# Ready-built robot arm with a five-finger hand

**Who and why**
- We sell small walking humanoid robots, and parts for them, to schools and hobbyists from our catalogue.
- Buyers want their robot to wave, point and pick things up. The arm arrives assembled and bolts to a robot they already own.

**What it must do**
- Swing at the shoulder by at least 150 degrees, and bend at the elbow by at least 75 degrees either way from straight.
- Close and open all five digits on command.
- Carry 100 g at arm's length, and grip it round something like a small bottle, 35 mm across.
- Hold such a pose while a teacher explains it.
- Stand 1.47 N m at any joint for a moment, when somebody blocks the arm.

**Size and mass**
- Reach from shoulder axis to middle fingertip: 200 to 260 mm.
- At most 330 g, or the robot tips over.

**What it fits**
- The robot's shoulder fork closes over a joint 53 mm wide. Each cheek has four holes for 2 mm screws on a 14 mm circle round the axis.
- The robot's controller has three free servo channels per arm, each a three-pin plug at 2.54 mm pitch.
- Supply: 7.2 V, fused at 5 A per arm. Battery, switch and fuse belong to the robot.

**Use and care**
- Indoors, dry, on a classroom table, handled by children: no sharp edges.
- Any drive or finger can be replaced with ordinary hand tools.

**Volume and cost**
- 500 arms a year.
- A middle-priced product: buyers compare prices, but a toy that breaks in its first term comes back to us.
- Processes and suppliers are open.

## Design

## What 100 g at arm's length asks

The worst pose is the arm straight out and level. I place the payload 182 mm from the shoulder axis.

- Payload: 0.1 × 9.81 × 0.182 = 0.18 N m.
- The arm itself: three servos of about 62 g, centred 65 mm out, and about 90 g of metal and screws, centred 150 mm out. 9.81 × (0.186 × 0.065 + 0.09 × 0.150) = 0.25 N m.

The shoulder must therefore hold 0.43 N m for minutes. The elbow, at its worst with the upper arm hanging and the forearm level, needs about half of that. A blocked arm adds a short load of 1.47 N m at any joint.

## Three channels for an arm and five digits

| Option | Result |
|---|---|
| One servo per digit | Five channels for the hand alone; there are three |
| Shoulder, elbow, wrist, and a hand posed by hand | Does not grip on command |
| A fourth servo for the wrist | About 350 g, over the limit, and no channel |
| **Shoulder, elbow, and one servo for all digits** | Fits; there is no wrist motion |

I take the last. All three servos are the same type, so the buyer keeps one spare.

I assume that a hobby servo holds a third of its stall torque for long. A 10 kg cm servo then gives 0.33 N m, too little. A 15 kg cm one stalls at 1.47 N m and gives about 0.5. It draws 1.5 A at stall, so three draw 4.5 A.

The robot's fork needs a joint held on both faces, so the servo has a driven disc on one face and a free disc opposite, 53 mm apart. The elbow uses the same arrangement. Against a sideways load, the 44 mm between the free disc's stub and the upper shaft bearing beats the 13.6 mm between the output shaft's own two bearings, and play shows about a third as much at the hand.

## Brackets between the servos

Each servo sits by its tail in a U-shaped cradle whose web is 37 mm from the shaft. Two cradles, crossed web to web, make an upper arm of 74 mm. The elbow fork's web is 21.5 mm from its axis, and with a third cradle it makes a forearm of 58.5 mm. The middle knuckle is 58 mm further on and the finger is 41 mm long. The reach is 74 + 58.5 + 58 + 41 = 231.5 mm.

I weigh moulded nylon against folded aluminium. Nylon is some 40 times less stiff, so a wall needs about 3.4 times the thickness for the same bending stiffness. The 0.8 mm cheeks of a finger would become 2.7 mm and the finger, with four of them side by side at a joint, 15.2 mm wide, at a pitch of 9.5 mm. Moulds for so many different brackets are hard to pay for at 500 a year. Sheet needs only simple folding tools and drilling jigs.

## Closing and opening with one strap per digit

A cord only pulls, so the 14 finger joints would need springs to open them. A flat nylon strap can also push if it is kept from buckling. It runs between the pivot pins and the floors of the channel-shaped links, and ends under a screwed head in the fingertip.

Strap thickness decides whether this works. I estimate 0.05 N m at the servo to bend five straps of 0.4 mm round a 35 mm bar. Stiffness goes with thickness cubed, so 1.1 mm cable ties would take 21 times as much, about 1 N m, which is twice what the servo holds. I choose drawn strapping of 3.5 × 0.4 mm.

The third servo swings a yoke that carries all five straps 17.7 mm from its shaft. A swing of 45 degrees moves them by up to 17.7 × 0.785 = 13.9 mm, enough by estimate for about 158 degrees of curl in a finger. A strap fixes only the sum of a digit's angles, so the joints settle round whatever is held.

Gripping 100 g at a friction of 0.3 takes 0.98 / 0.3 = 3.3 N of squeeze. With friction along the straps I estimate 0.4 N m, against 0.5 available.

## Fingers 9.5 mm apart

Wide links of 7.6 mm alternate with narrow ones of 5.6 mm. Between neighbouring wide links 1.9 mm remains. A pan head takes 1.3 mm of it, so the screw facing it is countersunk, which leaves 0.6 mm. Two pan heads would collide where one finger curls past the next. Toes on the narrow links stop each joint at straight, and the floors meet at 87 degrees.

## Materials and processes

| Pieces | Material | Process | What it asks of the shape |
|---|---|---|---|
| Cradles, fork, wrist bracket, yoke, back plate | Aluminium 5052-H32, 1.5 mm; the elbow cradle 2 mm | Laser-cut, bent; the yoke also tapped | Inside radius of one thickness; holes close to a bend drilled last |
| Palm | The same, 2 mm | Laser-cut, bent, tapped | Thick enough for M1.6 and M2 threads |
| Finger links and roots | The same, 0.8 mm | Laser-cut, folded, then drilled or reamed | Both cheeks of a pivot finished in line |
| Clamp bar | The same, 2 mm | Laser-cut, milled | All milling on one face |
| Spacers | Brass C360 | Turned | All features round one axis |
| Tie heads | PA6 | Injection moulded | Draft from the foot |
| Servos, discs, strapping, leads, clips, screws | | Bought | |

Sheet pieces are tumbled, since children handle them.

## Leads past two moving joints

Each servo has its own three-wire lead, held by adhesive clips. The hand's lead crosses the elbow in a slack bow. All three have a loop behind the shoulder and end in plugs for the robot's controller.

## Assembly and service

1. Bolt the upper-arm cradles together, then fit their servos and discs.
2. Bolt the third cradle to the fork and fit the hand's servo. Build the digits, screw them to the palm, slide the hand over the servo's nose and screw it there, then add the discs.
3. Clamp the straps to the yoke on the bench, then screw the yoke to its discs.
4. Thread each strap, hold its digit open, screw down the head and cut the strap flush. Each digit is set by itself, so small length errors do not matter.
5. Fit the back plate, then the forearm to the elbow, then the leads.

Two screws free the back plate. Servos and digits come out with a small screwdriver; a replaced strap also needs cutters, and a replaced servo new adhesive clips for its leads.

## Check against the brief

| Target | Verdict |
|---|---|
| Reach 200 to 260 mm | Met: 231.5 mm |
| At most 330 g | To be weighed: about 290 g with plugs, by estimate |
| Shoulder 150, elbow 75 degrees each way | Met: 180, and 90 each way |
| 100 g at arm's length, held | To be tested: 0.43 N m, against an assumed rating of 0.5 |
| Grip 100 g at 35 mm | To be tested: 0.4 N m estimated |
| Close and open on command | To be tested, opening above all |
| 1.47 N m at any joint | Not shown: the elbow cradle comes to 146 MPa, against a yield of 193, but the fork, yoke and strap stay open, as below |
| Shoulder fork | Met at 53 mm and on the 14 mm circle; the client must confirm room for the centre screws, 1.6 and 2.9 mm proud |
| Plugs, three channels | Met: three, at 2.54 mm |
| 7.2 V supply | Missed on a fresh charge: the servos take 5 to 7.2 V, and a freshly charged 7.2 V battery gives more. Buyers already own the robot, so the servos must be a type rated for the full charge. It has still to be found, and its size, torque and stall current worked through again. The model below has the 7.2 V servos, and must not be released with them |
| 5 A fuse | Met at 7.2 V: 4.5 A with all three stalled; open on a full charge until the new servos are chosen |
| Hand tools | Met: screwdriver and cutters |
| No sharp edges | To be tested on tumbled pieces |
| Middle price | Not costed |
| Pointing | Open: all digits move together, so only the whole hand points; the client must say if that will do |
| Outlast the first term | Not shown: straps, leads and gears need a cycle test |

The blocked arm is the weak spot, above all in these places:

- **Elbow cradle web.** The shoulder cradle is bolted 14 mm off its centre. If the cheeks gave no clamping, the web's middle would carry 1.47 / 2 = 0.735 N m on the 7.6 mm left between holes. In the 1.5 mm sheet of the other cradles that is about 260 MPa, over the 193 MPa yield. This cradle is therefore of 2 mm sheet, which gives 260 × (1.5 / 2)² = 146 MPa, for about 2 g more and longer bolts. The cheeks do clamp it, so the true figure is lower. At 0.5 N m the same sum gives 49 MPa.
- **Elbow fork.** The free disc carries no torque, so the driven half of the web takes about 1.34 N m in twist: 3 × 1340 / (17 × 1.5²) = 105 MPa, too close to the yield in shear of 193 / √3 = 111 MPa for an estimate. The yoke comes to about 100 MPa in the same way. Both need 2 mm sheet, for about 63 and 56 MPa; the model does not have it yet.
- **One finger blocked alone.** Its strap takes 1.47 / 0.0177 = 83 N, or 109 MPa beside its screw hole. Ordinary PA6 would not bear that; drawn strapping may, which its supplier's data and a pull test must show before release.

These stay open too:

- With no brake, the arm may drop when power goes; whether it needs one is a question for the client.
- Shoulder and elbow have no end stops, so the controller must limit their travel, which the client has still to confirm.
- An empty fist strains the straps by an estimated 4 to 5 %, so the hand should not be parked shut. If tests show a lasting set, they must be thinner.
- The thumb may brush the index finger as it closes; the thumb arm must be turned until it clears.

design.py (build123d, millimetres) builds the pieces and their assembly, and ends with product, the parts list, where each made piece names the folder of its shop programs. Its other words: bodies: what moves as one, the first standing still; joins: how the copies of a body hold; joints: a tree, each at 0 in the pose drawn; stops: copies that meet at the end of a range; couples: gears, screws, belts and cables; cables: drawn only; order: each copy with the way it comes from, and how far; show: about six seconds of the product at work; stands: false if it is held, hung or bolted down; mounted: what a wall, door or bench holds; part_of: the larger machine; carries: the load of its use; yearly: how many are made in a year; spec: the ratings, loads, sizes and flows of such a product; drives: what moves each axis; tools: tool points with their payload. Part 1 of 2:

FILE: design.py
"""Arm of a hobby humanoid: shoulder, elbow, and a hand whose five digits one servo closes by nylon ties."""

from collections import namedtuple
from math import acos, copysign, cos, degrees, pi, radians, sin, tan

from build123d import *


ELBOW_HEIGHT = 13.5
FOREARM_RISE = 18
ELBOW_BEND = 78.5
YOKE_TURN = -66
FINGER_CURLS = {"index": (17, 13, 12), "middle": (19, 8, 30), "ring": (2, 23, 30), "little": (2, 4, 28)}
THUMB_CURLS = (0, 5)

# Servo, outside. Its shaft is the z axis, the drive disc is at +z, and the motor lies toward -x.
CASE_L, CASE_W, CASE_H = 40, 20, 40.5
CASE_NOSE = 10  # shaft to the near end
CASE_TAIL = CASE_NOSE - CASE_L
CASE_TOP, CASE_SIDE = CASE_H / 2, CASE_W / 2
CASE_R, CASE_EDGE = 1.5, 0.8  # the chamfer leads the case into its brackets
POST_Y, POST_NEAR, POST_FAR = 7.5, 8, -28
DRIVE_HOLES = [(-27.5, 0), (-20.5, POST_Y), (-20.5, -POST_Y)]
NEAR_HOLES = [(POST_NEAR, POST_Y), (POST_NEAR, -POST_Y)]
FAR_HOLES = [(POST_FAR, POST_Y), (POST_FAR, -POST_Y)]
IDLER_HOLES = [(POST_FAR + 2 * POST_Y, y) for _, y in FAR_HOLES]  # with the far pair, a square of 15
PILOT_D, PILOT_DEPTH = 1.6, 5.2
BOSS_D, BOSS_TOP = 15, 22.5
IDLER_BOSS_D, STUB_D = 9, 5
VENT_AT, VENT_PITCH, VENT_D = (-20.5, -1), 2.6, 1.5
DIMPLE_X, DIMPLE_D, DIMPLE_DEPTH = -15.5, 2.5, 0.3  # in the top of the gear cover
SOCKET_AT = (-5, -13.4)  # one in each side; the rear one takes the lead
SOCKET_L, SOCKET_W, SOCKET_H, SOCKET_PROUD = 10, 5.8, 7, 0.5  # JST XH, three pins
SOCKET_WALL, SOCKET_DEPTH, PIN_PITCH, PIN_SQUARE = 0.8, 5, 2.5, 0.64
PLUG_PROUD, PLUG_GRIP, PLUG_EXIT = 2.8, 0.04, 1.3  # JST NR, 9.8 high with its socket; the wires leave at its side
HOST_PLUG, HOST_PITCH = (7.8, 2.5, 14), 2.54  # JR servo plug
DISC_D, DISC_CIRCLE, DISC_EDGE = 20.5, 14, 0.5  # the chamfer leads the discs into a fork
DISC_NOTCH = (3, 0.8, 0.6)
DRIVE_FACE, DRIVE_T, DRIVE_RECESS = 27.5, 4, 0.8
IDLER_FACE, IDLER_T = -25.5, 3
DISC_MIDDLE = (DRIVE_FACE + IDLER_FACE) / 2
SPLINE_D, SPLINE_ROOT, SPLINE_TEETH, SPLINE_TOP = 5.8, 5.3, 25, 25.7  # 25T servo spline
IDLER_FLOAT = 0.3  # the idler disc slides out this far on its stub, and so takes up the width of a fork
STUB_END = IDLER_FACE - IDLER_FLOAT

# Servo, inside
WALL, POST_D, PILOT_BOSS_D = 1.2, 4, 4.4
DECK, DECK_T, LOW_SEAM = 8, 1.5, -9
CEILING = CASE_TOP - WALL
STAGES = [(0.25, 10, 62), (0.3, 10, 50), (0.4, 10, 35), (0.4, 14, 40)]  # module, pinion, wheel: 310 to 1
SHIFT, BACKLASH, PRESSURE_ANGLE = 0.35, 0.04, 20
CENTRES = [module * (pinion + wheel) / 2 for module, pinion, wheel in STAGES]
PIN_X = -CENTRES[3]
MOTOR_X = PIN_X - CENTRES[0]
FIRST_Z, SECOND_Z, THIRD_Z = (8.1, 9.5, 13.1), (11.4, 13, 18.7), (13.2, 16.7, 18.7)  # foot, step, top
OUTPUT_Z = (12.6, 16.5)
HOOD_Z = (9.9, 11.3)
GEAR_PIN_D, PIN_TOP, RUNNING = 1.5, CEILING + 0.7, 0.05
MOTOR_D, MOTOR_L, MOTOR_NOSE, MOTOR_SHAFT = 16, 21, 6, 1.5
UPPER_BEARING, LOWER_BEARING = (6, 10, 2.5), (5, 8, 2.5)
LOWER_SEAT = DECK - LOWER_BEARING[2]
POT_SIDE, POT_H, POT_TOP, POT_SHAFT, POT_FLAT, POT_SHAFT_TOP = 11, 5, 4.5, 3, 1, 10
BOARD_T, BOARD_TOP = 1, SOCKET_AT[1] - SOCKET_W / 2
CASE_SCREW_L, CASE_SCREW_SINK = 30, 2

# Brackets
SHEET, K_FACTOR = 1.5, 0.38  # every inside radius is one thickness
ELBOW_SHEET = 2  # of the elbow cradle, whose web the shoulder cradle loads off centre
M2_CLEAR, M16_CLEAR = 2.2, 1.8
FIT = 0.1  # play of each cheek of a bracket on its case or disc, which the screws draw shut
CASE_SPAN, DISC_SPAN = CASE_H + 2 * FIT, DRIVE_FACE - IDLER_FACE + 2 * FIT
CRADLE_WEB, CRADLE_TIP = 37, -18
WEB_HOLE, WEB_SCREWS = 8, (DISC_CIRCLE / 2, -DISC_CIRCLE / 2)
WEB_SQUARE = [(y, z) for y in (5, -5) for z in (5, -5)]  # four holes, a square of 10
SHOULDER_OFFSET = 14
WEB_SPARE = [(y, side * z) for y in WEB_SCREWS for side in (1, -1) for z in (9.5, SHOULDER_OFFSET)]  # in every cradle, for other brackets
UPPER_ARM = 2 * CRADLE_WEB
FORK_WEB, FORK_TIP, FORK_NOTCH = 21.5, -2.5, 8
LIP_H, LIP_RELIEF = 7, 1
FOREARM = FORK_WEB + CRADLE_WEB
YOKE_WEB, YOKE_NECK, YOKE_TAPER = 17.5, 12, (3, 8.5)
BAR_L, BAR_W, BAR_R, BAR_T = 51, 11, 2, 2
PAD_W, REBATE = 5, 0.8  # the bar presses only along its middle, so that a tie bends gently where it leaves
LANE_W, LANE_DEPTH = 3.7, 0.2  # a lane in the pad for each tie
TIE_PITCH = 7
BAR_SCREWS = [DISC_MIDDLE + TIE_PITCH * (k - 1.5) for k in range(4)]
# The ties cross the bar between its screws and fan out, each toward its own digit; so no edge of a tie stretches over 1.4 %.
TIE_SLANTS = {"thumb": 22, "index": 10, "middle": 2, "ring": -2, "little": -11}
TIE_LANES = {name: DISC_MIDDLE + TIE_PITCH * (2 - k) for k, name in enumerate(TIE_SLANTS)}
BEND_HOLE = 1.8
WRIST_WEB, WRIST_TAB, WRIST_PRONG = 15, 5.5, -15.5  # the web, and the shape of the prongs
WRIST_BEND_HOLES = (-3, 3)
WRIST_NOTCH, WRIST_NOTCH_R = (10.5, -5.8, 14), 2.5  # its corner, and the rounding of the tab beside it: the way of the thumb tie
HEEL_HOLES = [(-2, z) for z in (-9, -2.5, 4)]

# Hand, in the frame of its servo: x toward the fingertips, y toward the palm side, z toward the thumb.
LINK_SHEET = 0.8
Channel = namedtuple("Channel", "width ear hole gap")  # over the cheeks, ear radius, pivot hole, pivot to the end of the floor
NARROW = Channel(5.6, 2.5, 3, 4.2)  # its holes are reamed in line
WIDE = Channel(7.6, 2.2, 1.7, 4.8)
LINK_DEPTH = 5  # pivot to the outside of the floor
FLOOR, CHEEK_FOOT = LINK_DEPTH - LINK_SHEET, LINK_DEPTH - 2 * LINK_SHEET  # the inside of the floor, and where the bend of a cheek begins
TOE_L, TOE_H, TOE_R = 6.2, 1.4, 0.5  # a narrow cheek runs on past its pivot, and lands in the wide link when the joint is straight
TOE_WRAP = 22  # degrees of its cheek's bend that a toe takes with it
FULL_CURL = 87  # where the two floors meet
PROXIMAL_L, MIDDLE_L, TIP_L = 17, 13.5, 10.5
TIP_SLOPE = (4, 2)  # where the back begins to fall, and how deep it ends
ROOT_L, ROOT_HOLES = 15.5, (-8, -13)
FLAT_HEAD, SINK_D = (2.4, 0.5), 2.6  # countersunk precision screw M1.6 to JCIS 10-70, no. 0: across, high; and its countersink
SPACER_D, SPACER_CHAMFER = NARROW.hole - 0.05, 0.3
SPACER_L = WIDE.width - 2 * LINK_SHEET - 0.1  # the wide link slides over it and is drawn tight; the narrow one keeps 0.3 of end float
WAIST_D, WAIST_L, WAIST_RAMP = 2.8, 2.8, 0.3  # its knurl stays under the journals; it is rolled in on the lathe and drawn plain
KNUCKLE_Y, FINGER_PITCH, INDEX_Z = -17, 9.5, 12
KNUCKLES = {name: (x, INDEX_Z - k * FINGER_PITCH) for k, (name, x) in enumerate(zip(FINGER_CURLS, (50, 58, 53, 44)))}
PALM_Y, PALM_TOP, PALM_SETBACK = KNUCKLE_Y + LINK_DEPTH, 16, 5.5  # the palm lies behind the back plate
PALM_SHEET = 2  # thick enough to tap
HEEL_LOW, HEEL_END = -12.5, 2
STEM_X, STEM_RELIEF, SEAT_W = (19.5, 28), 2.5, 6  # the arm of the palm that carries the thumb
BACK_GAP = 0.3  # over the finger roots
BACK_Y = KNUCKLE_Y - NARROW.ear - BACK_GAP - SHEET
BACK_LOW, BACK_HIGH = -23.5, 22.5
SKIRT_ROOT, SKIRT_TAPER, SKIRT_LEG, PALM_LEG = (20, 40.5), 2, 6, 4
SKIRT_X = (SKIRT_ROOT[0] + SKIRT_TAPER, SKIRT_ROOT[1] - SKIRT_TAPER)
SKIRT_HOLES, SKIRT_HOLE_Y = (25.5, 35), -15.5
SKIRT_BEND_HOLES = (25, 30, 35)
BACK_HEEL = [(19, 17), (16.5, 15), (16.5, -16.5)]
BACK_KNUCKLES = [(46.5, -15), (53, 3), (43, 18)]
THUMB_ARM_X, THUMB_BEND, THUMB_SPREAD = (19, 31), 55, 32
THUMB_PIVOT = (40, 13, 25)  # on the thumb arm: along the hand, behind its face, from its bend; the thumb closes over the index finger
THUMB_PLATE_END, THUMB_PLATE_EDGE, THUMB_FOLD, THUMB_BEND_HOLES = -8, -7, 1, (-19.5, -13)
THUMB_RIM = 5

# Ties and leads
TIE_W, TIE_TAIL = 3.5, 10  # the tail ends this far behind the screws of the bar
TIE_T = 0.4
HEAD_X, HEAD_W, HEAD_H, HEAD_R, HEAD_DRAFT = 7.4, 5.7, 4.3, 0.5, 1  # the head begins beyond the sweep of the toes, and ends with the fingertip
NOSE_X, NOSE_W, NOSE_LIFT = 3.5, 3.4, 1.4  # its nose lies between the toes, and rises clear of the tie
HEAD_FOOT, HEAD_GRIP = FLOOR - TIE_T, 6.5  # it presses the tie on the floor from here on
HEAD_SCREW_X, HEAD_PILOT = 8.4, 1.3
TIE_DEPTH = 3  # from the line of the pivots to a tie in the middle of a link, where it arches over the floor
THUMB_WAY = [((-27, -2.2, -4.5), (1, 0.25, 0.2), (0, -0.5, 0.85)), ((-14, 2.4, -1), (1, 0.25, 0.2), (0, -0.5, 0.85))]  # of its tie, in the thumb's frame: place, heading, the way across
WIRE_D = 1.2
LOOP_R, LOOP_Y, LOOP_X = 5, -21.6, (-6, -44, -26)  # slack behind the shoulder: its two turns, and the plugs
BOW_FOOT, BOW_TOP = (5, 0, 33), (-14, -2, 42)  # slack of the hand's lead behind the elbow: where it rises from the fork, and its crest on the upper arm
LEAD_LEVELS = [SOCKET_AT[1] + k * 8.4 for k in range(3)]  # along the shoulder's axis
CLIP = (8, 11, 1)  # foot: length, width, thickness
CLIP_ROOM = (8.6, WIRE_D)  # its sprung arm grips the wires
CLIP_REACH = 3  # a lead runs straight this far either side of a clip
OWN_CLIP_Z, CLIP_Z = -2, 14  # on the rear face of a servo: beside the plug, and along the gear cover
SHOULDER_CLIPS_X, ELBOW_CLIP_X, FOREARM_CLIP_X, FORK_CLIP_X = (-24, -9), -22, -24, 14

# Travel
SHOULDER_RANGE = (-10, 170)  # from hanging to overhead
ELBOW_RANGE = (ELBOW_BEND - 90, ELBOW_BEND + 90)  # either side of straight
GRIP_RANGE = (0, 45)  # of the servo's 180: from the open hand, in which the ties are set, until the fist is shut
# Closing draws the ties of the fingers 13.7 and that of the thumb 11.8, and none lies slack. In an empty hand their own spring shares out the curl.
FINGER_CLOSING, FINGER_SHARES = 158, (0.38, 0.36, 0.26)  # degrees that a finger curls in all, and each joint's share of the fist
THUMB_CLOSING, THUMB_SHARES = 142, (0.57, 0.43)

ON = (Align.CENTER, Align.CENTER, Align.MIN)
UNDER = (Align.CENTER, Align.CENTER, Align.MAX)
FLIP = Rot(180, 0, 0)


def level(z):
    return Plane.XY.offset(z)


def side_view(y):
    """A plane at y whose sketch coordinates are x and z; it faces -y."""
    return Plane.XZ.offset(-y)


# ---------------------------------------------------------------- sheet features


def channel_section(plane, centre, inside, t):
    """The closed section of a folded strip; the outline of the cheeks cuts the U from it."""
    with BuildSketch(plane) as section:
        with Locations(centre):
            RectangleRounded(inside[0] + 2 * t, inside[1] + 2 * t, 2 * t)
            RectangleRounded(*inside, t, mode=Mode.SUBTRACT)
    return section.sketch


def flange_section(origin, outward, inward, leg, angle=90, t=SHEET):
    """A bend and its leg. origin: where the bend begins on the inner face; outward: the way the plate runs on; inward: the side it bends to."""
    with BuildSketch(Plane(origin, outward, Vector(outward).cross(Vector(inward)))) as section:
        with BuildLine():
            outer = JernArc((0, -t), (1, 0), 2 * t, angle)
            inner = JernArc((0, 0), (1, 0), t, angle)
            run = (outer % 1) * leg
            Polyline(outer @ 1, *([outer @ 1 + run, inner @ 1 + run] if leg else []), inner @ 1)
            Line(outer @ 0, inner @ 0)
        make_face()
    return section.sketch


def bend_hole(origin, outward, inward, angle=90):
    """A hole in the middle of a bend, which eases it and gapes as it is folded; the words are those of flange_section."""
    way = Vector(outward) * sin(radians(angle / 2)) - Vector(inward) * cos(radians(angle / 2))
    middle = Plane(Vector(origin) + Vector(inward) * SHEET, Vector(outward).cross(Vector(inward)), way)
    gape = tan(BEND_HOLE / 2 / (SHEET * (1 + K_FACTOR)))
    with BuildPart() as hole:
        for r in (0.6 * SHEET, 2.1 * SHEET):
            with BuildSketch(middle.offset(r)):
                Circle(BEND_HOLE / 2)
                scale(by=(1, r * gape / (BEND_HOLE / 2), 1))
        loft()
    return hole.part


def web_pattern(plane, holes):
    """Screw holes round the centre hole of the common bracket pattern, which clears the screw of a disc."""
    with BuildSketch(plane) as pattern:
        Circle(WEB_HOLE / 2)
        with Locations(holes):
            Circle(M2_CLEAR / 2)
    return pattern.sketch


def forked_cheek(outline, hole_angles):
    """A cheek that slides over the centre screw of a disc. outline: its corners on the +y side."""
    with BuildSketch() as cheek:
        Polygon(*outline, *[(x, -y) for x, y in reversed(outline)], align=None)
        with Locations((-FORK_NOTCH / 2, 0)):
            SlotCenterToCenter(FORK_NOTCH, FORK_NOTCH, mode=Mode.SUBTRACT)
        fillet(cheek.vertices().group_by(Axis.X)[0], -FORK_TIP - 0.1)
        for angle in hole_angles:
            with PolarLocations(DISC_CIRCLE / 2, 1, angle):
                Circle(M2_CLEAR / 2, mode=Mode.SUBTRACT)
    return cheek.sketch


# ---------------------------------------------------------------- brackets


def cradle_with(web_holes, t=SHEET):
    """A short U that grips the tail of a servo. web_holes: across and along its web, beside the spare ones."""
    inner = CRADLE_WEB - t
    with BuildPart() as cradle:
        extrude(channel_section(Plane.XZ, (0, 0), (2 * inner, CASE_SPAN), t), CASE_SIDE, both=True)
        with BuildSketch() as cheek:
            with Locations((CRADLE_TIP, 0)):
                Rectangle(CRADLE_WEB, CASE_W, align=(Align.MAX, Align.CENTER))
            fillet(cheek.vertices().group_by(Axis.X)[-1], CASE_R)
            with Locations(DRIVE_HOLES + FAR_HOLES):
                Circle(M2_CLEAR / 2, mode=Mode.SUBTRACT)
        extrude(amount=CASE_H, both=True, mode=Mode.INTERSECT)
        extrude(web_pattern(Plane.YZ.offset(-CRADLE_WEB), web_holes + WEB_SPARE), t, mode=Mode.SUBTRACT)
    return cradle.part


def make_shoulder_cradle():
    return cradle_with([(0, z) for z in WEB_SCREWS])


def make_elbow_cradle():
    """The shoulder cradle crosses it off centre, on an outer pair of holes; the middle pair stays open."""
    return cradle_with([(y, 0) for y in WEB_SCREWS], ELBOW_SHEET)


def make_forearm_cradle():
    return cradle_with(WEB_SQUARE)


def make_elbow_fork():
    inner, span = FORK_WEB - SHEET, DISC_SPAN
    lip_root, lip_half = CASE_SIDE - SHEET, span / 2 - SHEET - LIP_RELIEF
    with BuildPart() as fork:
        extrude(channel_section(Plane.XZ, (0, DISC_MIDDLE), (2 * inner, span), SHEET), CASE_SIDE, both=True)
        cheek = forked_cheek([(FORK_TIP, CASE_SIDE), (FORK_WEB + 1, CASE_SIDE)], range(-90, 91, 45))
        extrude(cheek, span, both=True, mode=Mode.INTERSECT)
        web = Plane.YZ.offset(inner).shift_origin((inner, 0, DISC_MIDDLE))
        with BuildSketch(web):  # room for the two lips and their reliefs
            with GridLocations(2 * CASE_SIDE, 1, 2, 1):
                Rectangle(2 * SHEET, 2 * (lip_half + LIP_RELIEF))
        extrude(amount=SHEET, mode=Mode.SUBTRACT)
        for side in (1, -1):
            lip = flange_section((inner, side * lip_root, DISC_MIDDLE), (0, side, 0), (-1, 0, 0), LIP_H - 2 * SHEET)
            extrude(lip, lip_half, both=True)
        extrude(web_pattern(web, WEB_SQUARE), SHEET, mode=Mode.SUBTRACT)
    return fork.part


def make_yoke():
    inner, span = YOKE_WEB - SHEET, DISC_SPAN
    head, neck = YOKE_TAPER
    with BuildPart() as yoke:
        extrude(channel_section(Plane.XZ, (0, DISC_MIDDLE), (2 * inner, span), SHEET), CASE_SIDE, both=True)
        outline = [(FORK_TIP, CASE_SIDE), (head, CASE_SIDE), (neck, YOKE_NECK / 2), (YOKE_WEB + 1, YOKE_NECK / 2)]
        extrude(forked_cheek(outline, (-90, 0, 90)), span, both=True, mode=Mode.INTERSECT)
        for face, inward in ((DRIVE_FACE + FIT, -1), (IDLER_FACE - FIT, 1)):
            add(bend_hole((inner - SHEET, 0, face), (1, 0, 0), (0, 0, inward)), mode=Mode.SUBTRACT)
        with BuildSketch(Plane.YZ.offset(inner)):
            with Locations([(0, z) for z in BAR_SCREWS]):  # tapped M1.6
                Circle(1.6 / 2)
        extrude(amount=SHEET, mode=Mode.SUBTRACT)
    return yoke.part


def lane_places():
    """Where each lane crosses the middle of the clamp bar; its tie runs along y."""
    return [Pos(TIE_LANES[name] - DISC_MIDDLE, 0) * Rot(0, 0, slant) for name, slant in TIE_SLANTS.items()]


def make_clamp_bar():
    """Its underside lies on z = 0, and the hand is toward -y."""
    with BuildPart() as bar:
        with BuildSketch():
            RectangleRounded(BAR_L, BAR_W, BAR_R)
            with GridLocations(TIE_PITCH, 1, len(BAR_SCREWS), 1):
                Circle(M16_CLEAR / 2, mode=Mode.SUBTRACT)
        extrude(amount=BAR_T)
        with BuildSketch():
            Rectangle(BAR_L, BAR_W)
            Rectangle(BAR_L, PAD_W, mode=Mode.SUBTRACT)
        extrude(amount=REBATE, mode=Mode.SUBTRACT)
        with BuildSketch():
            with Locations(lane_places()):
                Rectangle(LANE_W, BAR_W)
        extrude(amount=LANE_DEPTH, mode=Mode.SUBTRACT)
    return bar.part


def make_wrist_bracket():
    """Slides over the nose of the hand servo: two long prongs under the idler disc, a short tab under the drive disc."""
    inner = WRIST_WEB - SHEET
    with BuildPart() as bracket:
        extrude(channel_section(Plane.XZ, (inner - CASE_L / 2, 0), (CASE_L, CASE_SPAN), SHEET), CASE_SIDE, both=True)
        with BuildSketch() as tab:
            with Locations((WRIST_TAB, 0)):
                Rectangle(WRIST_WEB, CASE_W, align=(Align.MIN, Align.CENTER))
            fillet(tab.vertices().group_by(Axis.X)[0], CASE_R)
            Circle(BOSS_D / 2 + 0.2, mode=Mode.SUBTRACT)
            with Locations(NEAR_HOLES):
                Circle(M2_CLEAR / 2, mode=Mode.SUBTRACT)
        upper = extrude(amount=CASE_H, mode=Mode.PRIVATE)
        with BuildSketch() as prongs:
            with Locations((WRIST_PRONG, 0)):
                Rectangle(CASE_L, CASE_W, align=(Align.MIN, Align.CENTER))
            with Locations((WRIST_PRONG, 0)):
                SlotCenterToCenter(-2 * WRIST_PRONG, IDLER_BOSS_D + 0.4, mode=Mode.SUBTRACT)
            fillet(prongs.vertices().group_by(Axis.X)[0], CASE_R)
            with Locations(IDLER_HOLES):
                Circle(M2_CLEAR / 2, mode=Mode.SUBTRACT)
        lower = extrude(amount=-CASE_H, mode=Mode.PRIVATE)
        add(upper + lower, mode=Mode.INTERSECT)
        with Locations(WRIST_NOTCH):
            Box(CASE_W, CASE_W, CASE_W, align=(Align.MIN, Align.MAX, Align.MIN), mode=Mode.SUBTRACT)
        fillet(bracket.edges().filter_by(Axis.Z).sort_by_distance((WRIST_NOTCH[0], -CASE_SIDE, CASE_TOP))[0], WRIST_NOTCH_R)
        for y in WRIST_BEND_HOLES:
            for side in (1, -1):
                add(bend_hole((inner - SHEET, y, side * CASE_SPAN / 2), (1, 0, 0), (0, 0, -side)), mode=Mode.SUBTRACT)
        with BuildSketch(Plane.YZ.offset(inner)):
            with Locations(HEEL_HOLES):
                Circle(M2_CLEAR / 2)
        extrude(amount=SHEET, mode=Mode.SUBTRACT)
    return bracket.part


# ---------------------------------------------------------------- hand

THUMB_ARM = Pos(0, BACK_Y + 2 * SHEET, BACK_HIGH) * Rot(-THUMB_BEND, 0, 0) * Pos(0, -2 * SHEET, 0)
THUMB_ON_ARM = Pos(THUMB_PIVOT) * Rot(0, -THUMB_SPREAD, 0)


def on_arm(x, w):
    """Where a place along and across the thumb lies on the thumb arm."""
    spread = radians(THUMB_SPREAD)
    return THUMB_PIVOT[0] + x * cos(spread) - w * sin(spread), THUMB_PIVOT[2] + x * sin(spread) + w * cos(spread)


def reaches(edge, w):
    """How far along the thumb a line w beside it meets an edge of the arm."""
    spread = radians(THUMB_SPREAD)
    return (edge - THUMB_PIVOT[0] + w * sin(spread)) / cos(spread)


def arm_view(depth):
    """A plane that far behind the face of the thumb arm; it faces outward."""
    return Plane(THUMB_ARM * Pos(0, depth, 0) * Rot(90, 0, 0))


def make_palm():
    """Carries all five digits; its heel is screwed to the wrist bracket and its skirt takes the back plate."""
    t, bend = PALM_SHEET, radians(THUMB_BEND)
    heel, low, face = WRIST_WEB + 2 * t, BACK_LOW + SHEET + 2 * t, PALM_Y + t
    seat, behind = THUMB_PIVOT[1] + LINK_DEPTH + t, face + t - BACK_Y - 2 * SHEET
    stem_z = BACK_HIGH - (seat + t - 2 * SHEET - behind * cos(bend)) / sin(bend)  # the stem runs parallel to the thumb arm
    stem_start = behind * sin(bend) + (stem_z - BACK_HIGH) * cos(bend)
    rear, front = STEM_X
    steps = []
    for x, z in reversed(KNUCKLES.values()):
        steps += [(x - PALM_SETBACK, max(z - FINGER_PITCH / 2, low)), (x - PALM_SETBACK, min(z + FINGER_PITCH / 2, PALM_TOP))]
    with BuildPart() as palm:
        with BuildSketch(side_view(face)) as plate:
            Polygon((heel, HEEL_LOW), (SKIRT_X[0], low), *steps, (front + STEM_RELIEF, PALM_TOP), (front + STEM_RELIEF, stem_z), (heel, stem_z), align=None)
            fillet([v for v in plate.vertices() if v.X > front and v.Y > low + 1], 1)
            with Locations([(x + back, z) for x, z in KNUCKLES.values() for back in ROOT_HOLES]):  # tapped M1.6
                Circle(1.6 / 2, mode=Mode.SUBTRACT)
        extrude(amount=t)
        extrude(flange_section((heel, face, HEEL_LOW), (-1, 0, 0), (0, 1, 0), HEEL_END - face - t, t=t), stem_z - HEEL_LOW, dir=(0, 0, 1))
        fillet(palm.edges().filter_by(Axis.X).group_by(Axis.Y)[-1], 2)
        with BuildSketch(Plane.YZ.offset(WRIST_WEB)):
            with Locations(HEEL_HOLES):
                Circle(M2_CLEAR / 2)
        extrude(amount=t, mode=Mode.SUBTRACT)
        extrude(flange_section((SKIRT_X[0], PALM_Y, low), (0, 0, -1), (0, -1, 0), PALM_LEG, t=t), steps[0][0] - SKIRT_X[0], dir=(1, 0, 0))
        with BuildSketch(level(BACK_LOW + SHEET)):  # tapped M2
            with Locations([(x, SKIRT_HOLE_Y) for x in SKIRT_HOLES]):
                Circle(2 / 2)
        extrude(amount=t, mode=Mode.SUBTRACT)
        extrude(flange_section((rear, face, stem_z), (0, 0, 1), (0, 1, 0), 0, THUMB_BEND, t), front - rear, dir=(1, 0, 0))
        with BuildSketch(arm_view(seat)):
            w = SEAT_W / 2
            Polygon((rear, stem_start), (front, stem_start), on_arm(reaches(front, -w), -w), on_arm(-PALM_SETBACK, -w),
                    on_arm(-PALM_SETBACK, w), on_arm(reaches(rear, w), w), align=None)
            with Locations([on_arm(back, 0) for back in ROOT_HOLES]):  # tapped M1.6
                Circle(1.6 / 2, mode=Mode.SUBTRACT)
        extrude(amount=t)
    return palm.part


def skirt_bend(inside, low):
    """The lower bend of the back plate, which narrows so that the slanted corners of the plate run on round it."""
    start, end = SKIRT_ROOT
    with BuildPart() as bend:
        for share in (0, 0.25, 0.5, 0.75, 1):
            with BuildSketch(Plane(Pos((start + end) / 2, inside + SHEET, low) * Rot(90 * share, 0, 0))):
                with Locations((0, -1.5 * SHEET)):
                    Rectangle(end - start - 2 * SKIRT_TAPER * share, 2 * SHEET)
        loft()
        extrude(flange_section((start - 1, inside, low), (0, 0, -1), (0, 1, 0), 0), end - start + 2, dir=(1, 0, 0), mode=Mode.INTERSECT)
    return bend.part


def make_back_plate():
    """The cover on the back of the hand, with the arm that reaches over the root of the thumb."""
    inside, low = BACK_Y + SHEET, BACK_LOW + 2 * SHEET
    rear, front = THUMB_ARM_X
    thumb, rim_start = THUMB_ARM * THUMB_ON_ARM, reaches(rear, THUMB_FOLD)
    along, behind, across = (direction(thumb, axis) for axis in ((1, 0, 0), (0, 1, 0), (0, 0, 1)))

    def on_fold(x):
        return spot(thumb, (x, SHEET - THUMB_PIVOT[1], THUMB_FOLD))

    with BuildPart() as back:
        with BuildSketch(side_view(inside)):
            Polygon((rear, BACK_HIGH), *BACK_HEEL, (SKIRT_ROOT[0], low), (SKIRT_ROOT[1], low), *BACK_KNUCKLES, (front, BACK_HIGH), align=None)
        extrude(amount=SHEET)
        add(skirt_bend(inside, low))
        with BuildSketch(level(BACK_LOW)):
            with Locations((SKIRT_X[0], inside + SHEET)):
                Rectangle(SKIRT_X[1] - SKIRT_X[0], SKIRT_LEG, align=Align.MIN)
        extrude(amount=SHEET)
        extrude(flange_section((rear, inside, BACK_HIGH), (0, 0, 1), (0, 1, 0), 0, THUMB_BEND), front - rear, dir=(1, 0, 0))
        with BuildSketch(arm_view(SHEET)):
            Polygon((rear, 0), (front, 0), on_arm(reaches(front, THUMB_PLATE_EDGE), THUMB_PLATE_EDGE), on_arm(THUMB_PLATE_END, THUMB_PLATE_EDGE),
                    on_arm(THUMB_PLATE_END, THUMB_FOLD), on_arm(rim_start, THUMB_FOLD), align=None)
        extrude(amount=SHEET)
        extrude(flange_section(on_fold(rim_start), across, behind, THUMB_RIM), THUMB_PLATE_END - rim_start, dir=along)
        for x in SKIRT_BEND_HOLES:
            add(bend_hole((x, inside, low), (0, 0, -1), (0, 1, 0)), mode=Mode.SUBTRACT)
        for x in THUMB_BEND_HOLES:
            add(bend_hole(on_fold(x), across, behind), mode=Mode.SUBTRACT)
        add(bend_hole(((rear + front) / 2, inside, BACK_HIGH), (0, 0, 1), (0, 1, 0), THUMB_BEND), mode=Mode.SUBTRACT)
        with BuildSketch(level(BACK_LOW)):
            with Locations([(x, SKIRT_HOLE_Y) for x in SKIRT_HOLES]):
                Circle(M2_CLEAR / 2)
        extrude(amount=SHEET, mode=Mode.SUBTRACT)
    return back.part


# A link lies along x from its first pivot, which is the z axis; its floor is toward +y.
def link_section(kind):
    return channel_section(Plane.YZ, (-FLOOR, 0), (4 * FLOOR, kind.width - 2 * LINK_SHEET), LINK_SHEET)


def cheek_end(kind):
    """The end of a cheek, from the floor, which lies toward -x, round the pivot. A narrow one has the toe that stops its joint at straight."""
    with BuildSketch() as end:
        if kind is NARROW:
            Polygon((0, -kind.ear / 2), (TOE_L, FLOOR - TOE_H), (TOE_L, FLOOR), (kind.ear, FLOOR), (0, CHEEK_FOOT), (0, 0), align=None)
            fillet(end.vertices().group_by(Axis.X)[-1], TOE_R)
        Polygon((-kind.gap, -kind.ear), (0, -kind.ear), (0, CHEEK_FOOT if kind is NARROW else kind.ear), (-kind.gap, CHEEK_FOOT), align=None)
        Circle(kind.ear)
        Circle(kind.hole / 2, mode=Mode.SUBTRACT)
    return end.sketch


def under_toes():
    """The section of the room under a pair of toes, whose lower edges are cut square to the sheet."""
    centre = NARROW.width / 2 - 2 * LINK_SHEET
    spread = centre + 2 * LINK_SHEET / tan(radians(TOE_WRAP))
    with BuildSketch(Plane.YZ) as room:
        Polygon((CHEEK_FOOT, -centre), (LINK_DEPTH, -spread), (LINK_DEPTH, spread), (CHEEK_FOOT, centre), align=None)
    return room.sketch


def countersinks(*seats):
    """Holes through one wall for countersunk screws; each seat's z axis points out of the wall."""
    with BuildPart() as holes:
        with Locations(*seats):
            Cylinder(WIDE.hole / 2, LINK_SHEET, align=UNDER)
            Cone(WIDE.hole / 2, SINK_D / 2, (SINK_D - WIDE.hole) / 2, align=UNDER)
    return holes.part


def under_pivot(x):
    """The seat of a screw in the cheek of a wide link that faces the little finger."""
    return Pos(x, 0, -WIDE.width / 2) * FLIP


def in_floor(x):
    """The seat of a screw inside the floor of a root."""
    return Pos(x, FLOOR, 0) * Rot(90, 0, 0)


HEAD_SEAT = Pos(HEAD_SCREW_X, LINK_DEPTH, 0) * Rot(-90, 0, 0)  # of the screw in the pad of a fingertip


def link_with(kind, length):
    """A link with a pivot at each end; it fits either way round if it is narrow."""
    with BuildPart() as link:
        extrude(link_section(kind), 2 * length, both=True)
        with BuildSketch():
            with Locations((length / 2, -kind.ear)):
                Rectangle(length - 2 * kind.gap, 2 * LINK_DEPTH, align=(Align.CENTER, Align.MIN))
            with Locations((length, 0)):
                add(cheek_end(kind))
            mirror(about=Plane.YZ.offset(length / 2))
        extrude(amount=kind.width, both=True, mode=Mode.INTERSECT)
        if kind is WIDE:
            add(countersinks(under_pivot(0), under_pivot(length)), mode=Mode.SUBTRACT)
        else:
            extrude(under_toes(), -TOE_L, mode=Mode.SUBTRACT)
            extrude(Pos(length, 0) * under_toes(), TOE_L, mode=Mode.SUBTRACT)
    return link.part


def root_with(kind):
    """A fixed link, which runs back from its only pivot. Two countersunk screws centre it on the palm and lie flush under the tie."""
    with BuildPart() as root:
        extrude(link_section(kind), 2 * ROOT_L, both=True)
        with BuildSketch() as cheek:
            with Locations((-ROOT_L, -kind.ear)):
                Rectangle(ROOT_L - kind.gap, 2 * LINK_DEPTH, align=Align.MIN)
            fillet(cheek.vertices().group_by(Axis.Y)[0].sort_by(Axis.X)[0], 1)
            add(cheek_end(kind))
        extrude(amount=kind.width, both=True, mode=Mode.INTERSECT)
        add(countersinks(*map(in_floor, ROOT_HOLES)), mode=Mode.SUBTRACT)
        if kind is NARROW:
            extrude(under_toes(), TOE_L, mode=Mode.SUBTRACT)
    return root.part


def make_finger_root():
    return root_with(NARROW)


def make_thumb_root():
    return root_with(WIDE)


def make_proximal_link():
    return link_with(WIDE, PROXIMAL_L)


def make_middle_link():
    return link_with(NARROW, MIDDLE_L)


def make_fingertip():
    """A screw comes up through its floor and the end of the tie into the head: the tie both pulls and pushes it."""
    with BuildPart() as tip:
        extrude(link_section(WIDE), 2 * TIP_L, both=True)
        with BuildSketch():
            Polygon((0, -WIDE.ear), (TIP_SLOPE[0], -WIDE.ear), (TIP_L, TIP_SLOPE[1]), (TIP_L, LINK_DEPTH + 1),
                    (WIDE.gap, LINK_DEPTH + 1), (WIDE.gap, CHEEK_FOOT), (0, WIDE.ear), align=None)
            Circle(WIDE.ear)
            Circle(WIDE.hole / 2, mode=Mode.SUBTRACT)
        extrude(amount=WIDE.width, both=True, mode=Mode.INTERSECT)
        add(countersinks(under_pivot(0), HEAD_SEAT), mode=Mode.SUBTRACT)
    return tip.part


def make_spacer():
    """Screwed tight between the cheeks of a wide link, while it is held by its knurl; the narrow link swings on it. Tapped M1.6 right through."""
    with BuildPart() as spacer:
        Cylinder(SPACER_D / 2, SPACER_L)
        chamfer(spacer.edges().filter_by(GeomType.CIRCLE), SPACER_CHAMFER)
        with BuildSketch(Plane.XZ):
            Polygon((WAIST_D / 2, 0), (SPACER_D / 2, 0), (SPACER_D / 2, WAIST_L / 2 + WAIST_RAMP), (WAIST_D / 2, WAIST_L / 2), align=None)
            mirror(about=Plane.XZ)
        revolve(axis=Axis.Z, mode=Mode.SUBTRACT)
        Hole(1.6 / 2)
    return spacer.part


def tie_head_outside():
    """The block and its nose, drafted from the foot."""
    with BuildPart() as block:
        with BuildSketch(side_view(HEAD_FOOT)) as plan:
            for start, width in ((HEAD_X, HEAD_W), (NOSE_X, NOSE_W)):
                with Locations((start, 0)):
                    Rectangle(TIP_L - start, width, align=(Align.MIN, Align.CENTER))
            corners = plan.vertices()
            fillet(corners.group_by(Axis.Y)[0] + corners.group_by(Axis.Y)[-1] + corners.group_by(Axis.X)[0], HEAD_R + 0.2)
        extrude(amount=HEAD_H, taper=HEAD_DRAFT)
        fillet(block.edges().group_by(Axis.Y)[0], HEAD_R)
    return block.part


def make_tie_head():
    """Clamps the end of a tie on the floor of a fingertip, between whose cheeks it cannot turn."""
    with BuildPart() as head:
        add(tie_head_outside())
        with BuildSketch():
            Polygon((NOSE_X, HEAD_FOOT - NOSE_LIFT), (HEAD_GRIP, HEAD_FOOT), (NOSE_X, HEAD_FOOT), align=None)
        extrude(amount=NOSE_W, both=True, mode=Mode.SUBTRACT)
        with Locations(HEAD_SEAT):
            Hole(HEAD_PILOT / 2)
    return head.part


def make_tie_end():
    """The point of the head's screw pierces it."""
    with BuildPart() as end:
        with BuildSketch(side_view(FLOOR)):
            with Locations((HEAD_GRIP, 0)):
                Rectangle(TIP_L - HEAD_GRIP, TIE_W, align=(Align.MIN, Align.CENTER))
            with Locations((HEAD_SCREW_X, 0)):
                Circle(1.6 / 2, mode=Mode.SUBTRACT)
        extrude(amount=TIE_T)
    return end.part


def make_tie_tail():
    """Runs along y toward its digit, and lies on the yoke with x = 0."""
    with BuildPart() as tail:
        with BuildSketch(Plane.YZ) as strap:
            with Locations((PAD_W / 2, 0)):
                Rectangle(PAD_W / 2 + TIE_TAIL, TIE_W, align=(Align.MAX, Align.CENTER))
            fillet(strap.vertices().group_by(Axis.X)[0], 0.5)
        extrude(amount=TIE_T)
    return tail.part


# ---------------------------------------------------------------- servo, bought complete

CASE_MIDDLE = (CASE_NOSE + CASE_TAIL) / 2


def case_outline(z, inside=False):
    """The outside of the case, or the room in it between the four corner posts."""
    with BuildSketch(level(z)) as outline:
        with Locations((CASE_MIDDLE, 0)):
            if inside:
                Rectangle(CASE_L - 2 * WALL, CASE_W - 2 * WALL)
            else:
                RectangleRounded(CASE_L, CASE_W, CASE_R)
        if inside:
            with Locations(NEAR_HOLES + FAR_HOLES):
                RectangleRounded(POST_D + 0.4, POST_D, 1.2, mode=Mode.SUBTRACT)
    return outline.sketch


def rounds(z, places, d):
    with BuildSketch(level(z)) as circles:
        with Locations(places):
            Circle(d / 2)
    return circles.sketch


def screw_corners(z, places):
    """The room for the heads of two case screws, open to the corners of the case."""
    with BuildSketch(level(z)) as rooms:
        with Locations([(x + copysign(POST_D / 2, x), y + copysign(POST_D / 2, y)) for x, y in places]):
            RectangleRounded(2 * POST_D + 0.2, 2 * POST_D + 0.2, POST_D / 2 + 0.1)
    return rooms.sketch


def make_gear_cover():
    """Two case screws go in at its far corners; the other two come up into its near posts."""
    with BuildPart() as cover:
        extrude(case_outline(DECK), CASE_TOP - DECK)
        chamfer(cover.edges().group_by(Axis.Z)[-1], CASE_EDGE)
        extrude(case_outline(DECK, inside=True), CEILING - DECK, mode=Mode.SUBTRACT)
        extrude(rounds(CEILING, DRIVE_HOLES, PILOT_BOSS_D), -PILOT_DEPTH + WALL / 2)
        extrude(rounds(CASE_TOP, [(0, 0)], BOSS_D), BOSS_TOP - CASE_TOP)
        chamfer(cover.edges().group_by(Axis.Z)[-1], CASE_EDGE)
        extrude(rounds(CEILING, [(0, 0)], UPPER_BEARING[1]), UPPER_BEARING[2], mode=Mode.SUBTRACT)
        extrude(rounds(CEILING, [(0, 0)], UPPER_BEARING[1] - 2), BOSS_TOP - CEILING, mode=Mode.SUBTRACT)
        extrude(rounds(CEILING, [(PIN_X, 0), (MOTOR_X, 0)], GEAR_PIN_D), PIN_TOP - CEILING, mode=Mode.SUBTRACT)
        extrude(rounds(CASE_TOP, DRIVE_HOLES + NEAR_HOLES, PILOT_D), -PILOT_DEPTH, mode=Mode.SUBTRACT)
        extrude(rounds(DECK, NEAR_HOLES, 2), PILOT_DEPTH, mode=Mode.SUBTRACT)
        extrude(rounds(DECK, FAR_HOLES, M2_CLEAR), CASE_TOP - DECK, mode=Mode.SUBTRACT)
        extrude(screw_corners(CASE_TOP, FAR_HOLES), -CASE_SCREW_SINK, mode=Mode.SUBTRACT)
        extrude(rounds(CASE_TOP, [(DIMPLE_X, 0)], DIMPLE_D), -DIMPLE_DEPTH, mode=Mode.SUBTRACT)
    return cover.part


def make_middle_case():
    under = DECK - DECK_T
    with BuildPart() as case:
        extrude(case_outline(LOW_SEAM), DECK - LOW_SEAM)
        extrude(case_outline(LOW_SEAM, inside=True), under - LOW_SEAM, mode=Mode.SUBTRACT)
        extrude(rounds(under, [(0, 0)], POT_SIDE), POT_TOP - under)
        extrude(rounds(under, [(PIN_X, 0)], GEAR_PIN_D + 0.4), -0.5)
        with Locations((MOTOR_X, 0, DECK)):  # hood over the pinion, open toward the first gear
            with Locations((1, 0, 0)):
                Box(5, MOTOR_NOSE + 2, HOOD_Z[1] - DECK, align=(Align.MAX, Align.CENTER, Align.MIN))
            with Locations((0, 0, HOOD_Z[0] - DECK)):
                Cylinder(GEAR_PIN_D, HOOD_Z[1] - HOOD_Z[0], align=ON)
            Cylinder(MOTOR_NOSE / 2, HOOD_Z[0] - DECK, align=ON, mode=Mode.SUBTRACT)
        extrude(rounds(under, [(MOTOR_X, 0)], MOTOR_NOSE), DECK_T, mode=Mode.SUBTRACT)
        extrude(rounds(HOOD_Z[1], [(MOTOR_X, 0)], GEAR_PIN_D), -1, mode=Mode.SUBTRACT)
        extrude(rounds(DECK, [(PIN_X, 0)], GEAR_PIN_D), -DECK_T, mode=Mode.SUBTRACT)
        extrude(rounds(DECK, [(0, 0)], LOWER_BEARING[1]), -LOWER_BEARING[2], mode=Mode.SUBTRACT)
        extrude(rounds(DECK, [(0, 0)], LOWER_BEARING[1] - 1.5), POT_TOP - DECK, mode=Mode.SUBTRACT)
        extrude(rounds(LOW_SEAM, NEAR_HOLES + FAR_HOLES, M2_CLEAR), DECK - LOW_SEAM, mode=Mode.SUBTRACT)
        with BuildSketch(side_view(CASE_SIDE), side_view(WALL - CASE_SIDE)):  # nineteen vents in a hexagon
            for row in range(-2, 3):
                with Locations((VENT_AT[0] + row * VENT_PITCH * cos(pi / 6), VENT_AT[1])):
                    with GridLocations(1, VENT_PITCH, 1, 5 - abs(row)):
                        Circle(VENT_D / 2)
        extrude(amount=WALL, mode=Mode.SUBTRACT)
    return case.part


def make_bottom_cover():
    floor, seat = -CEILING, BOARD_TOP - BOARD_T
    with BuildPart() as cover:
        extrude(case_outline(-CASE_TOP), LOW_SEAM + CASE_TOP)
        chamfer(cover.edges().group_by(Axis.Z)[0], CASE_EDGE)
        extrude(case_outline(floor, inside=True), LOW_SEAM - floor, mode=Mode.SUBTRACT)
        extrude(rounds(floor, IDLER_HOLES, PILOT_BOSS_D), PILOT_DEPTH - WALL / 2)
        extrude(rounds(floor, [(0, 0), (MOTOR_X, 0)], STUB_D), seat - floor)
        extrude(rounds(-CASE_TOP, [(0, 0)], IDLER_BOSS_D), IDLER_FACE + IDLER_T + CASE_TOP)
        extrude(rounds(-CASE_TOP, [(0, 0)], STUB_D - 2 * RUNNING), STUB_END + CASE_TOP)
        extrude(rounds(STUB_END, [(0, 0)], 2), 6.5, mode=Mode.SUBTRACT)
        extrude(rounds(-CASE_TOP, IDLER_HOLES + FAR_HOLES, PILOT_D), PILOT_DEPTH, mode=Mode.SUBTRACT)
        extrude(rounds(LOW_SEAM, FAR_HOLES, 2), -PILOT_DEPTH, mode=Mode.SUBTRACT)
        extrude(rounds(-CASE_TOP, NEAR_HOLES, M2_CLEAR), CASE_TOP, mode=Mode.SUBTRACT)
        extrude(screw_corners(-CASE_TOP, NEAR_HOLES), CASE_SCREW_SINK, mode=Mode.SUBTRACT)
        with BuildSketch(Plane.XZ):
            with Locations(SOCKET_AT):
                Rectangle(SOCKET_L, SOCKET_W)
        extrude(amount=CASE_SIDE, both=True, mode=Mode.SUBTRACT)
    return cover.part


def gear_outline(z, module, teeth, shift, first_tooth):
    """Involute teeth; first_tooth is the angle at which one of them stands."""
    pitch, pressure = module * teeth / 2, radians(PRESSURE_ANGLE)
    base, tip, root = pitch * cos(pressure), pitch + module * (1 + shift), pitch - module * (1.25 - shift)

    def half(r):
        lean = acos(min(base / r, 1))
        return (pi / 2 + 2 * shift * tan(pressure) - BACKLASH / module / 2) / teeth + tan(pressure) - pressure - tan(lean) + lean

    def at(r, middle, side):
        return r * cos(middle + side * half(r)), r * sin(middle + side * half(r))

    with BuildSketch(level(z)) as outline:
        edges, step = [], 2 * pi / teeth
        for middle in (radians(first_tooth) + k * step for k in range(teeth)):
            rise, fall = ([at(r, middle, side) for r in (root, (root + tip) / 2, tip)] for side in (-1, 1))
            edges += [Edge.make_three_point_arc(*rise), Edge.make_line(rise[-1], fall[-1]),
                      Edge.make_three_point_arc(*reversed(fall)), Edge.make_line(fall[0], at(root, middle + step, -1))]
        add(Face(Wire(edges)))
    return outline.sketch


def pinion_outline(z, stage, toward):
    module, teeth, _ = STAGES[stage]
    return gear_outline(z, module, teeth, SHIFT, toward)


def wheel_outline(z, stage, toward):
    module, _, teeth = STAGES[stage]
    return gear_outline(z, module, teeth, -SHIFT, toward + 180 / teeth)


def spline_outline(z):
    with BuildSketch(level(z)) as outline:
        turns = [pi * k / SPLINE_TEETH for k in range(2 * SPLINE_TEETH)]
        radii = [SPLINE_D / 2, SPLINE_ROOT / 2] * SPLINE_TEETH
        Polygon(*[(r * cos(a), r * sin(a)) for r, a in zip(radii, turns)], align=None)
    return outline.sketch


def flatted_shaft(z):
    with BuildSketch(level(z)) as outline:
        Circle(POT_SHAFT / 2)
        with Locations((POT_FLAT, 0)):
            Rectangle(POT_SHAFT, POT_SHAFT, align=(Align.MIN, Align.CENTER), mode=Mode.SUBTRACT)
    return outline.sketch


def make_motor():
    face = DECK - DECK_T
    with BuildPart() as motor:
        extrude(rounds(face, [(0, 0)], MOTOR_D), -MOTOR_L)
        fillet(motor.edges().filter_by(GeomType.CIRCLE), 0.6)
        extrude(rounds(face, [(0, 0)], MOTOR_NOSE), DECK_T - 0.2)
        extrude(rounds(BOARD_TOP, [(0, 4), (0, -4)], 1.2), face - MOTOR_L - BOARD_TOP)  # terminals
        extrude(rounds(DECK, [(0, 0)], MOTOR_SHAFT + RUNNING), -MOTOR_L, mode=Mode.SUBTRACT)
    return motor.part


def make_motor_pinion():
    with BuildPart() as pinion:
        extrude(pinion_outline(DECK - 0.1, 0, 0), HOOD_Z[0] - DECK)
        extrude(rounds(DECK, [(0, 0)], MOTOR_SHAFT), -MOTOR_L + 0.1)
    return pinion.part


def make_first_gear():
    foot, step, top = FIRST_Z
    with BuildPart() as gear:
        extrude(wheel_outline(foot, 0, 180), step - foot)
        extrude(pinion_outline(step, 1, 180), top - step)
        Hole((GEAR_PIN_D + RUNNING) / 2)
    return gear.part


def make_second_gear():
    foot, step, top = SECOND_Z
    with BuildPart() as gear:
        extrude(wheel_outline(foot, 1, 0), step - foot)
        extrude(pinion_outline(step, 2, 0), top - step)
        Hole((GEAR_PIN_D + RUNNING) / 2)
    return gear.part


def make_third_gear():
    foot, step, top = THIRD_Z
    with BuildPart() as gear:
        extrude(pinion_outline(foot, 3, 0), step - foot)
        extrude(wheel_outline(step, 2, 180), top - step)
        Hole((GEAR_PIN_D + RUNNING) / 2)
    return gear.part


def make_output_gear():
    foot, top = OUTPUT_Z
    with BuildPart() as gear:
        extrude(wheel_outline(foot, 3, 180), top - foot)
        extrude(rounds(LOWER_SEAT, [(0, 0)], LOWER_BEARING[0]), LOWER_BEARING[2])
        extrude(rounds(DECK, [(0, 0)], LOWER_BEARING[0] + 0.5), foot - DECK)
        extrude(rounds(top, [(0, 0)], UPPER_BEARING[0] + 0.6), CEILING - top)
        extrude(rounds(CEILING, [(0, 0)], UPPER_BEARING[0]), BOSS_TOP - CEILING)
        extrude(spline_outline(BOSS_TOP), SPLINE_TOP - BOSS_TOP)
        extrude(rounds(SPLINE_TOP, [(0, 0)], 3), -6, mode=Mode.SUBTRACT)  # tapped M3
        extrude(flatted_shaft(LOWER_SEAT), POT_SHAFT_TOP - LOWER_SEAT, mode=Mode.SUBTRACT)
    return gear.part


def make_gear_pin(foot):
    with BuildPart() as pin:
        extrude(rounds(foot, [(0, 0)], GEAR_PIN_D), PIN_TOP - foot)
    return pin.part


def make_ring(bearing, outer):
    bore, outside, width = bearing
    split = (bore + outside) / 2 - 0.4
    with BuildPart() as ring:
        Cylinder((outside if outer else split) / 2, width, align=ON)
        Hole((split + RUNNING if outer else bore) / 2)
    return ring.part


def make_potentiometer():
    with BuildPart() as pot:
        with BuildSketch(level(POT_TOP)):
            RectangleRounded(POT_SIDE, POT_SIDE, 2)
        extrude(amount=-POT_H)
        extrude(rounds(POT_TOP, [(0, 0)], POT_SHAFT + RUNNING), 1 - POT_H, mode=Mode.SUBTRACT)
    return pot.part


def make_pot_shaft():
    foot = POT_TOP - POT_H + 1.1
    with BuildPart() as shaft:
        extrude(rounds(foot, [(0, 0)], POT_SHAFT), LOWER_SEAT - foot)
        extrude(flatted_shaft(LOWER_SEAT), POT_SHAFT_TOP - LOWER_SEAT)
    return shaft.part


def make_servo_board():
    with BuildPart() as board:
        with BuildSketch(level(BOARD_TOP)):
            with Locations((CASE_MIDDLE, 0)):
                Rectangle(CASE_L - 2 * WALL - 0.4, CASE_W - 2 * WALL - 0.4)
            with Locations(NEAR_HOLES + FAR_HOLES + IDLER_HOLES):
                Rectangle(PILOT_BOSS_D + 0.4, PILOT_BOSS_D + 0.4, mode=Mode.SUBTRACT)
        extrude(amount=-BOARD_T)
        with Locations((SOCKET_AT[0], 0, BOARD_TOP)):  # microcontroller
            Box(5, 4, 1.5, align=ON)
        with Locations((2.5, 5, BOARD_TOP)):  # capacitor
            Box(2.8, 3.5, 1.9, align=ON)
        with Locations((2.5, -5, BOARD_TOP)):  # regulator
            Box(1.6, 2.9, 1.1, align=ON)
        with Locations((MOTOR_X, 5.5, BOARD_TOP - BOARD_T), (MOTOR_X, -5.5, BOARD_TOP - BOARD_T)):  # the two halves of the H-bridge
            Box(5, 4, 1.5, align=UNDER)
    return board.part

def make_socket():
    """Its mouth lies on z = 0. The two slots key the plug."""
    with BuildPart() as socket:
        Box(SOCKET_L, SOCKET_W, SOCKET_H, align=UNDER)
        Box(SOCKET_L - 2 * SOCKET_WALL, SOCKET_W - 2 * SOCKET_WALL, SOCKET_DEPTH, align=UNDER, mode=Mode.SUBTRACT)
        with Locations([(x, (SOCKET_W - SOCKET_WALL) / 2 - 0.2, 0) for x in (-PIN_PITCH, PIN_PITCH)]):
            Box(1.2, SOCKET_WALL, SOCKET_DEPTH, align=UNDER, mode=Mode.SUBTRACT)
        with Locations([(k * PIN_PITCH, 0, -SOCKET_DEPTH) for k in (-1, 0, 1)]):
            Box(PIN_SQUARE, PIN_SQUARE, SOCKET_DEPTH - 1, align=ON)
    return socket.part


def make_drive_disc():
    foot = BOSS_TOP + 0.2
    with BuildPart() as disc:
        extrude(rounds(DRIVE_FACE, [(0, 0)], DISC_D), -DRIVE_T)
        chamfer(disc.edges().filter_by(GeomType.CIRCLE), DISC_EDGE)
        extrude(rounds(foot, [(0, 0)], IDLER_BOSS_D), DRIVE_FACE - DRIVE_T - foot)
        extrude(spline_outline(foot), SPLINE_TOP - foot, mode=Mode.SUBTRACT)
        with Locations(level(DRIVE_FACE)):
            CounterBoreHole(3.2 / 2, 6.4 / 2, DRIVE_RECESS)
            with PolarLocations(DISC_CIRCLE / 2, 4):
                Hole(PILOT_D / 2, DRIVE_T)
            with PolarLocations(DISC_D / 2, 8):  # index notches
                Box(*DISC_NOTCH, align=UNDER, mode=Mode.SUBTRACT)
    return disc.part


def make_idler_disc():
    with BuildPart() as disc:
        extrude(rounds(IDLER_FACE, [(0, 0)], DISC_D), IDLER_T)
        chamfer(disc.edges().filter_by(GeomType.CIRCLE), DISC_EDGE)
        Hole(STUB_D / 2)
        with Locations(level(IDLER_FACE)):
            with PolarLocations(DISC_CIRCLE / 2, 4):
                Hole(PILOT_D / 2)
            with PolarLocations(DISC_D / 2, 8):  # index notches
                Box(*DISC_NOTCH, align=ON, mode=Mode.SUBTRACT)
    return disc.part


# ---------------------------------------------------------------- leads and fasteners, bought


def make_servo_plug():
    with BuildPart() as plug:
        Box(SOCKET_L - 2 * SOCKET_WALL + PLUG_GRIP, SOCKET_W - 2 * SOCKET_WALL + PLUG_GRIP, SOCKET_DEPTH, align=UNDER)
        chamfer(plug.edges().group_by(Axis.Z)[0], 0.3)
        Box(SOCKET_L - 0.2, SOCKET_W - 1, PLUG_PROUD, align=ON)
        with Locations([(x, SOCKET_W / 2 - SOCKET_WALL, 0) for x in (-PIN_PITCH, PIN_PITCH)]):
            Box(1, 1, SOCKET_DEPTH - 1, align=UNDER)
        with Locations([(k * PIN_PITCH, 0, -SOCKET_DEPTH) for k in (-1, 0, 1)]):
            Box(PIN_SQUARE, PIN_SQUARE, SOCKET_DEPTH - 0.5, align=ON, mode=Mode.SUBTRACT)
    return plug.part


def make_host_plug():
    """The wires enter at z = 0. Two bevelled edges key it."""
    with BuildPart() as plug:
        Box(*HOST_PLUG, align=UNDER)
        chamfer(plug.edges().filter_by(Axis.Z).group_by(Axis.Y)[-1], 0.6)
        with Locations([(k * HOST_PITCH, 0, -HOST_PLUG[2]) for k in (-1, 0, 1)]):
            Box(1, 1, 6, align=ON, mode=Mode.SUBTRACT)
    return plug.part


def make_lead_clip():
    """Sticks on with z = 0; the leads pass along x."""
    length, width, t = CLIP
    room, height = CLIP_ROOM
    with BuildPart() as clip:
        Box(length, width, t, align=ON)
        with BuildSketch(Plane.YZ):
            with Locations((0, t + height / 2)):
                RectangleRounded(room + 2 * t, height + 2 * t, t)
                RectangleRounded(room, height, t / 2, mode=Mode.SUBTRACT)
            with Locations((room / 2, t + height / 4)):
                Rectangle(4 * t, height / 2, mode=Mode.SUBTRACT)
        extrude(amount=length / 4, both=True)
    return clip.part


PAN_HEADS = {1.6: (3.2, 1.3), 2: (4, 1.6), 3: (5.6, 2.4)}
TAPPING_HEADS = {2: (3.8, 1.66), 2.5: (4.8, 2.07)}
LOW_HEADS = {2: (4, 0.8)}


def screw_point(d, length, tapping):
    """What is turned off the end of a shank."""
    point, start = (0.1 * d, 0.8 * d) if tapping else (0.38 * d, 0.12 * d)
    with BuildSketch(Plane.XZ) as section:
        Polygon((point, -length), (d, -length), (d, start - length), (d / 2, start - length), align=None)
    return section.sketch


def cross_recess(across, top, depth):
    with BuildSketch(Plane.XZ, Plane.YZ) as wings:
        Polygon((-0.3 * across, top), (-0.1 * across, top - depth), (0.1 * across, top - depth), (0.3 * across, top), align=None)
    return wings.sketch


def make_screw(d, length, tapping=False, low=False):
    across, height = (LOW_HEADS if low else TAPPING_HEADS if tapping else PAN_HEADS)[d]
    with BuildPart() as screw:
        Cylinder(across / 2, height, align=ON)
        fillet(screw.edges().group_by(Axis.Z)[-1], 0.55 * height)
        Cylinder(d / 2, length, align=UNDER)
        revolve(screw_point(d, length, tapping), Axis.Z, mode=Mode.SUBTRACT)
        extrude(cross_recess(across, height, 0.7 * height), 0.07 * across, both=True, mode=Mode.SUBTRACT)
    return screw.part


def make_flat_screw(d, length, tapping=False):
    """Countersunk; the top of its head lies on z = 0."""
    across, height = FLAT_HEAD
    with BuildPart() as screw:
        Cylinder(across / 2, height, align=UNDER)
        chamfer(screw.edges().group_by(Axis.Z)[0], (across - d) / 2)
        Cylinder(d / 2, length, align=UNDER)
        revolve(screw_point(d, length, tapping), Axis.Z, mode=Mode.SUBTRACT)
        extrude(cross_recess(across, 0, height), 0.07 * across, both=True, mode=Mode.SUBTRACT)
    return screw.part


def make_nut():
    with BuildPart() as nut:
        with BuildSketch():
            RegularPolygon(4 / 2, 6, major_radius=False)
            Circle(2 / 2, mode=Mode.SUBTRACT)
        extrude(amount=1.6)
    return nut.part


WASHERS = {2: (2.2, 5, 0.3), 2.5: (2.7, 6, 0.5)}


def make_washer(d):
    bore, outside, t = WASHERS[d]
    with BuildPart() as washer:
        Cylinder(outside / 2, t, align=ON)
        Hole(bore / 2)
    return washer.part


# ---------------------------------------------------------------- where everything goes


def spot(frame, point=(0, 0, 0)):
    return (frame * Pos(point)).position


def direction(frame, way=(0, 0, 1)):
    return spot(frame, way) - frame.position


def facing(point, way, x=None):
    """A frame at point whose z axis runs along way."""
    return Plane(origin=point, x_dir=x, z_dir=way).location


ELBOW = Pos(0, 0, ELBOW_HEIGHT) * Rot(0, ELBOW_BEND - FOREARM_RISE, 0) * Rot(-90, 0, 0)
SHOULDER = ELBOW * Pos(-UPPER_ARM, 0, SHOULDER_OFFSET) * Rot(0, 0, 180) * Rot(-90, 0, 0)
FORK = ELBOW * Rot(0, 0, -ELBOW_BEND)
HAND = FORK * Pos(FOREARM, 0, DISC_MIDDLE) * Rot(90, 0, 0)
YOKE = HAND * Rot(0, 0, YOKE_TURN)
THUMB = HAND * THUMB_ARM * THUMB_ON_ARM

places, bodies = {}, {"mount": []}
joints, stops, couples, joins, drives, cables = [], [], [], [], [], []


def place(piece, body, *frames):
    """Notes copies of a piece on a body, and gives their names."""
    names = []
    for frame in frames:
        places.setdefault(piece, []).append(frame)
        names.append(f"{piece}-{len(places[piece])}")
    bodies.setdefault(body, []).extend(names)
    return names


def frame_of(copy):
    piece, _, number = copy.rpartition("-")
    return places[piece][int(number) - 1]


def put(copies, way=(0, 0, 1), travel=12, frame=None):
    """A step of the order: the copies come from way, in frame or in that of the first of them."""
    return {"put": copies, "from": direction(frame or frame_of(copies[0]), way), "travel": travel}


def hinge(name, on, moves, frame, sense=1, travel=None):
    joints.append({"name": name, "type": "hinge", "on": on, "moves": moves, "at": frame.position, "axis": direction(frame, (0, 0, sense)),
                   **({"range": list(travel)} if travel else {})})
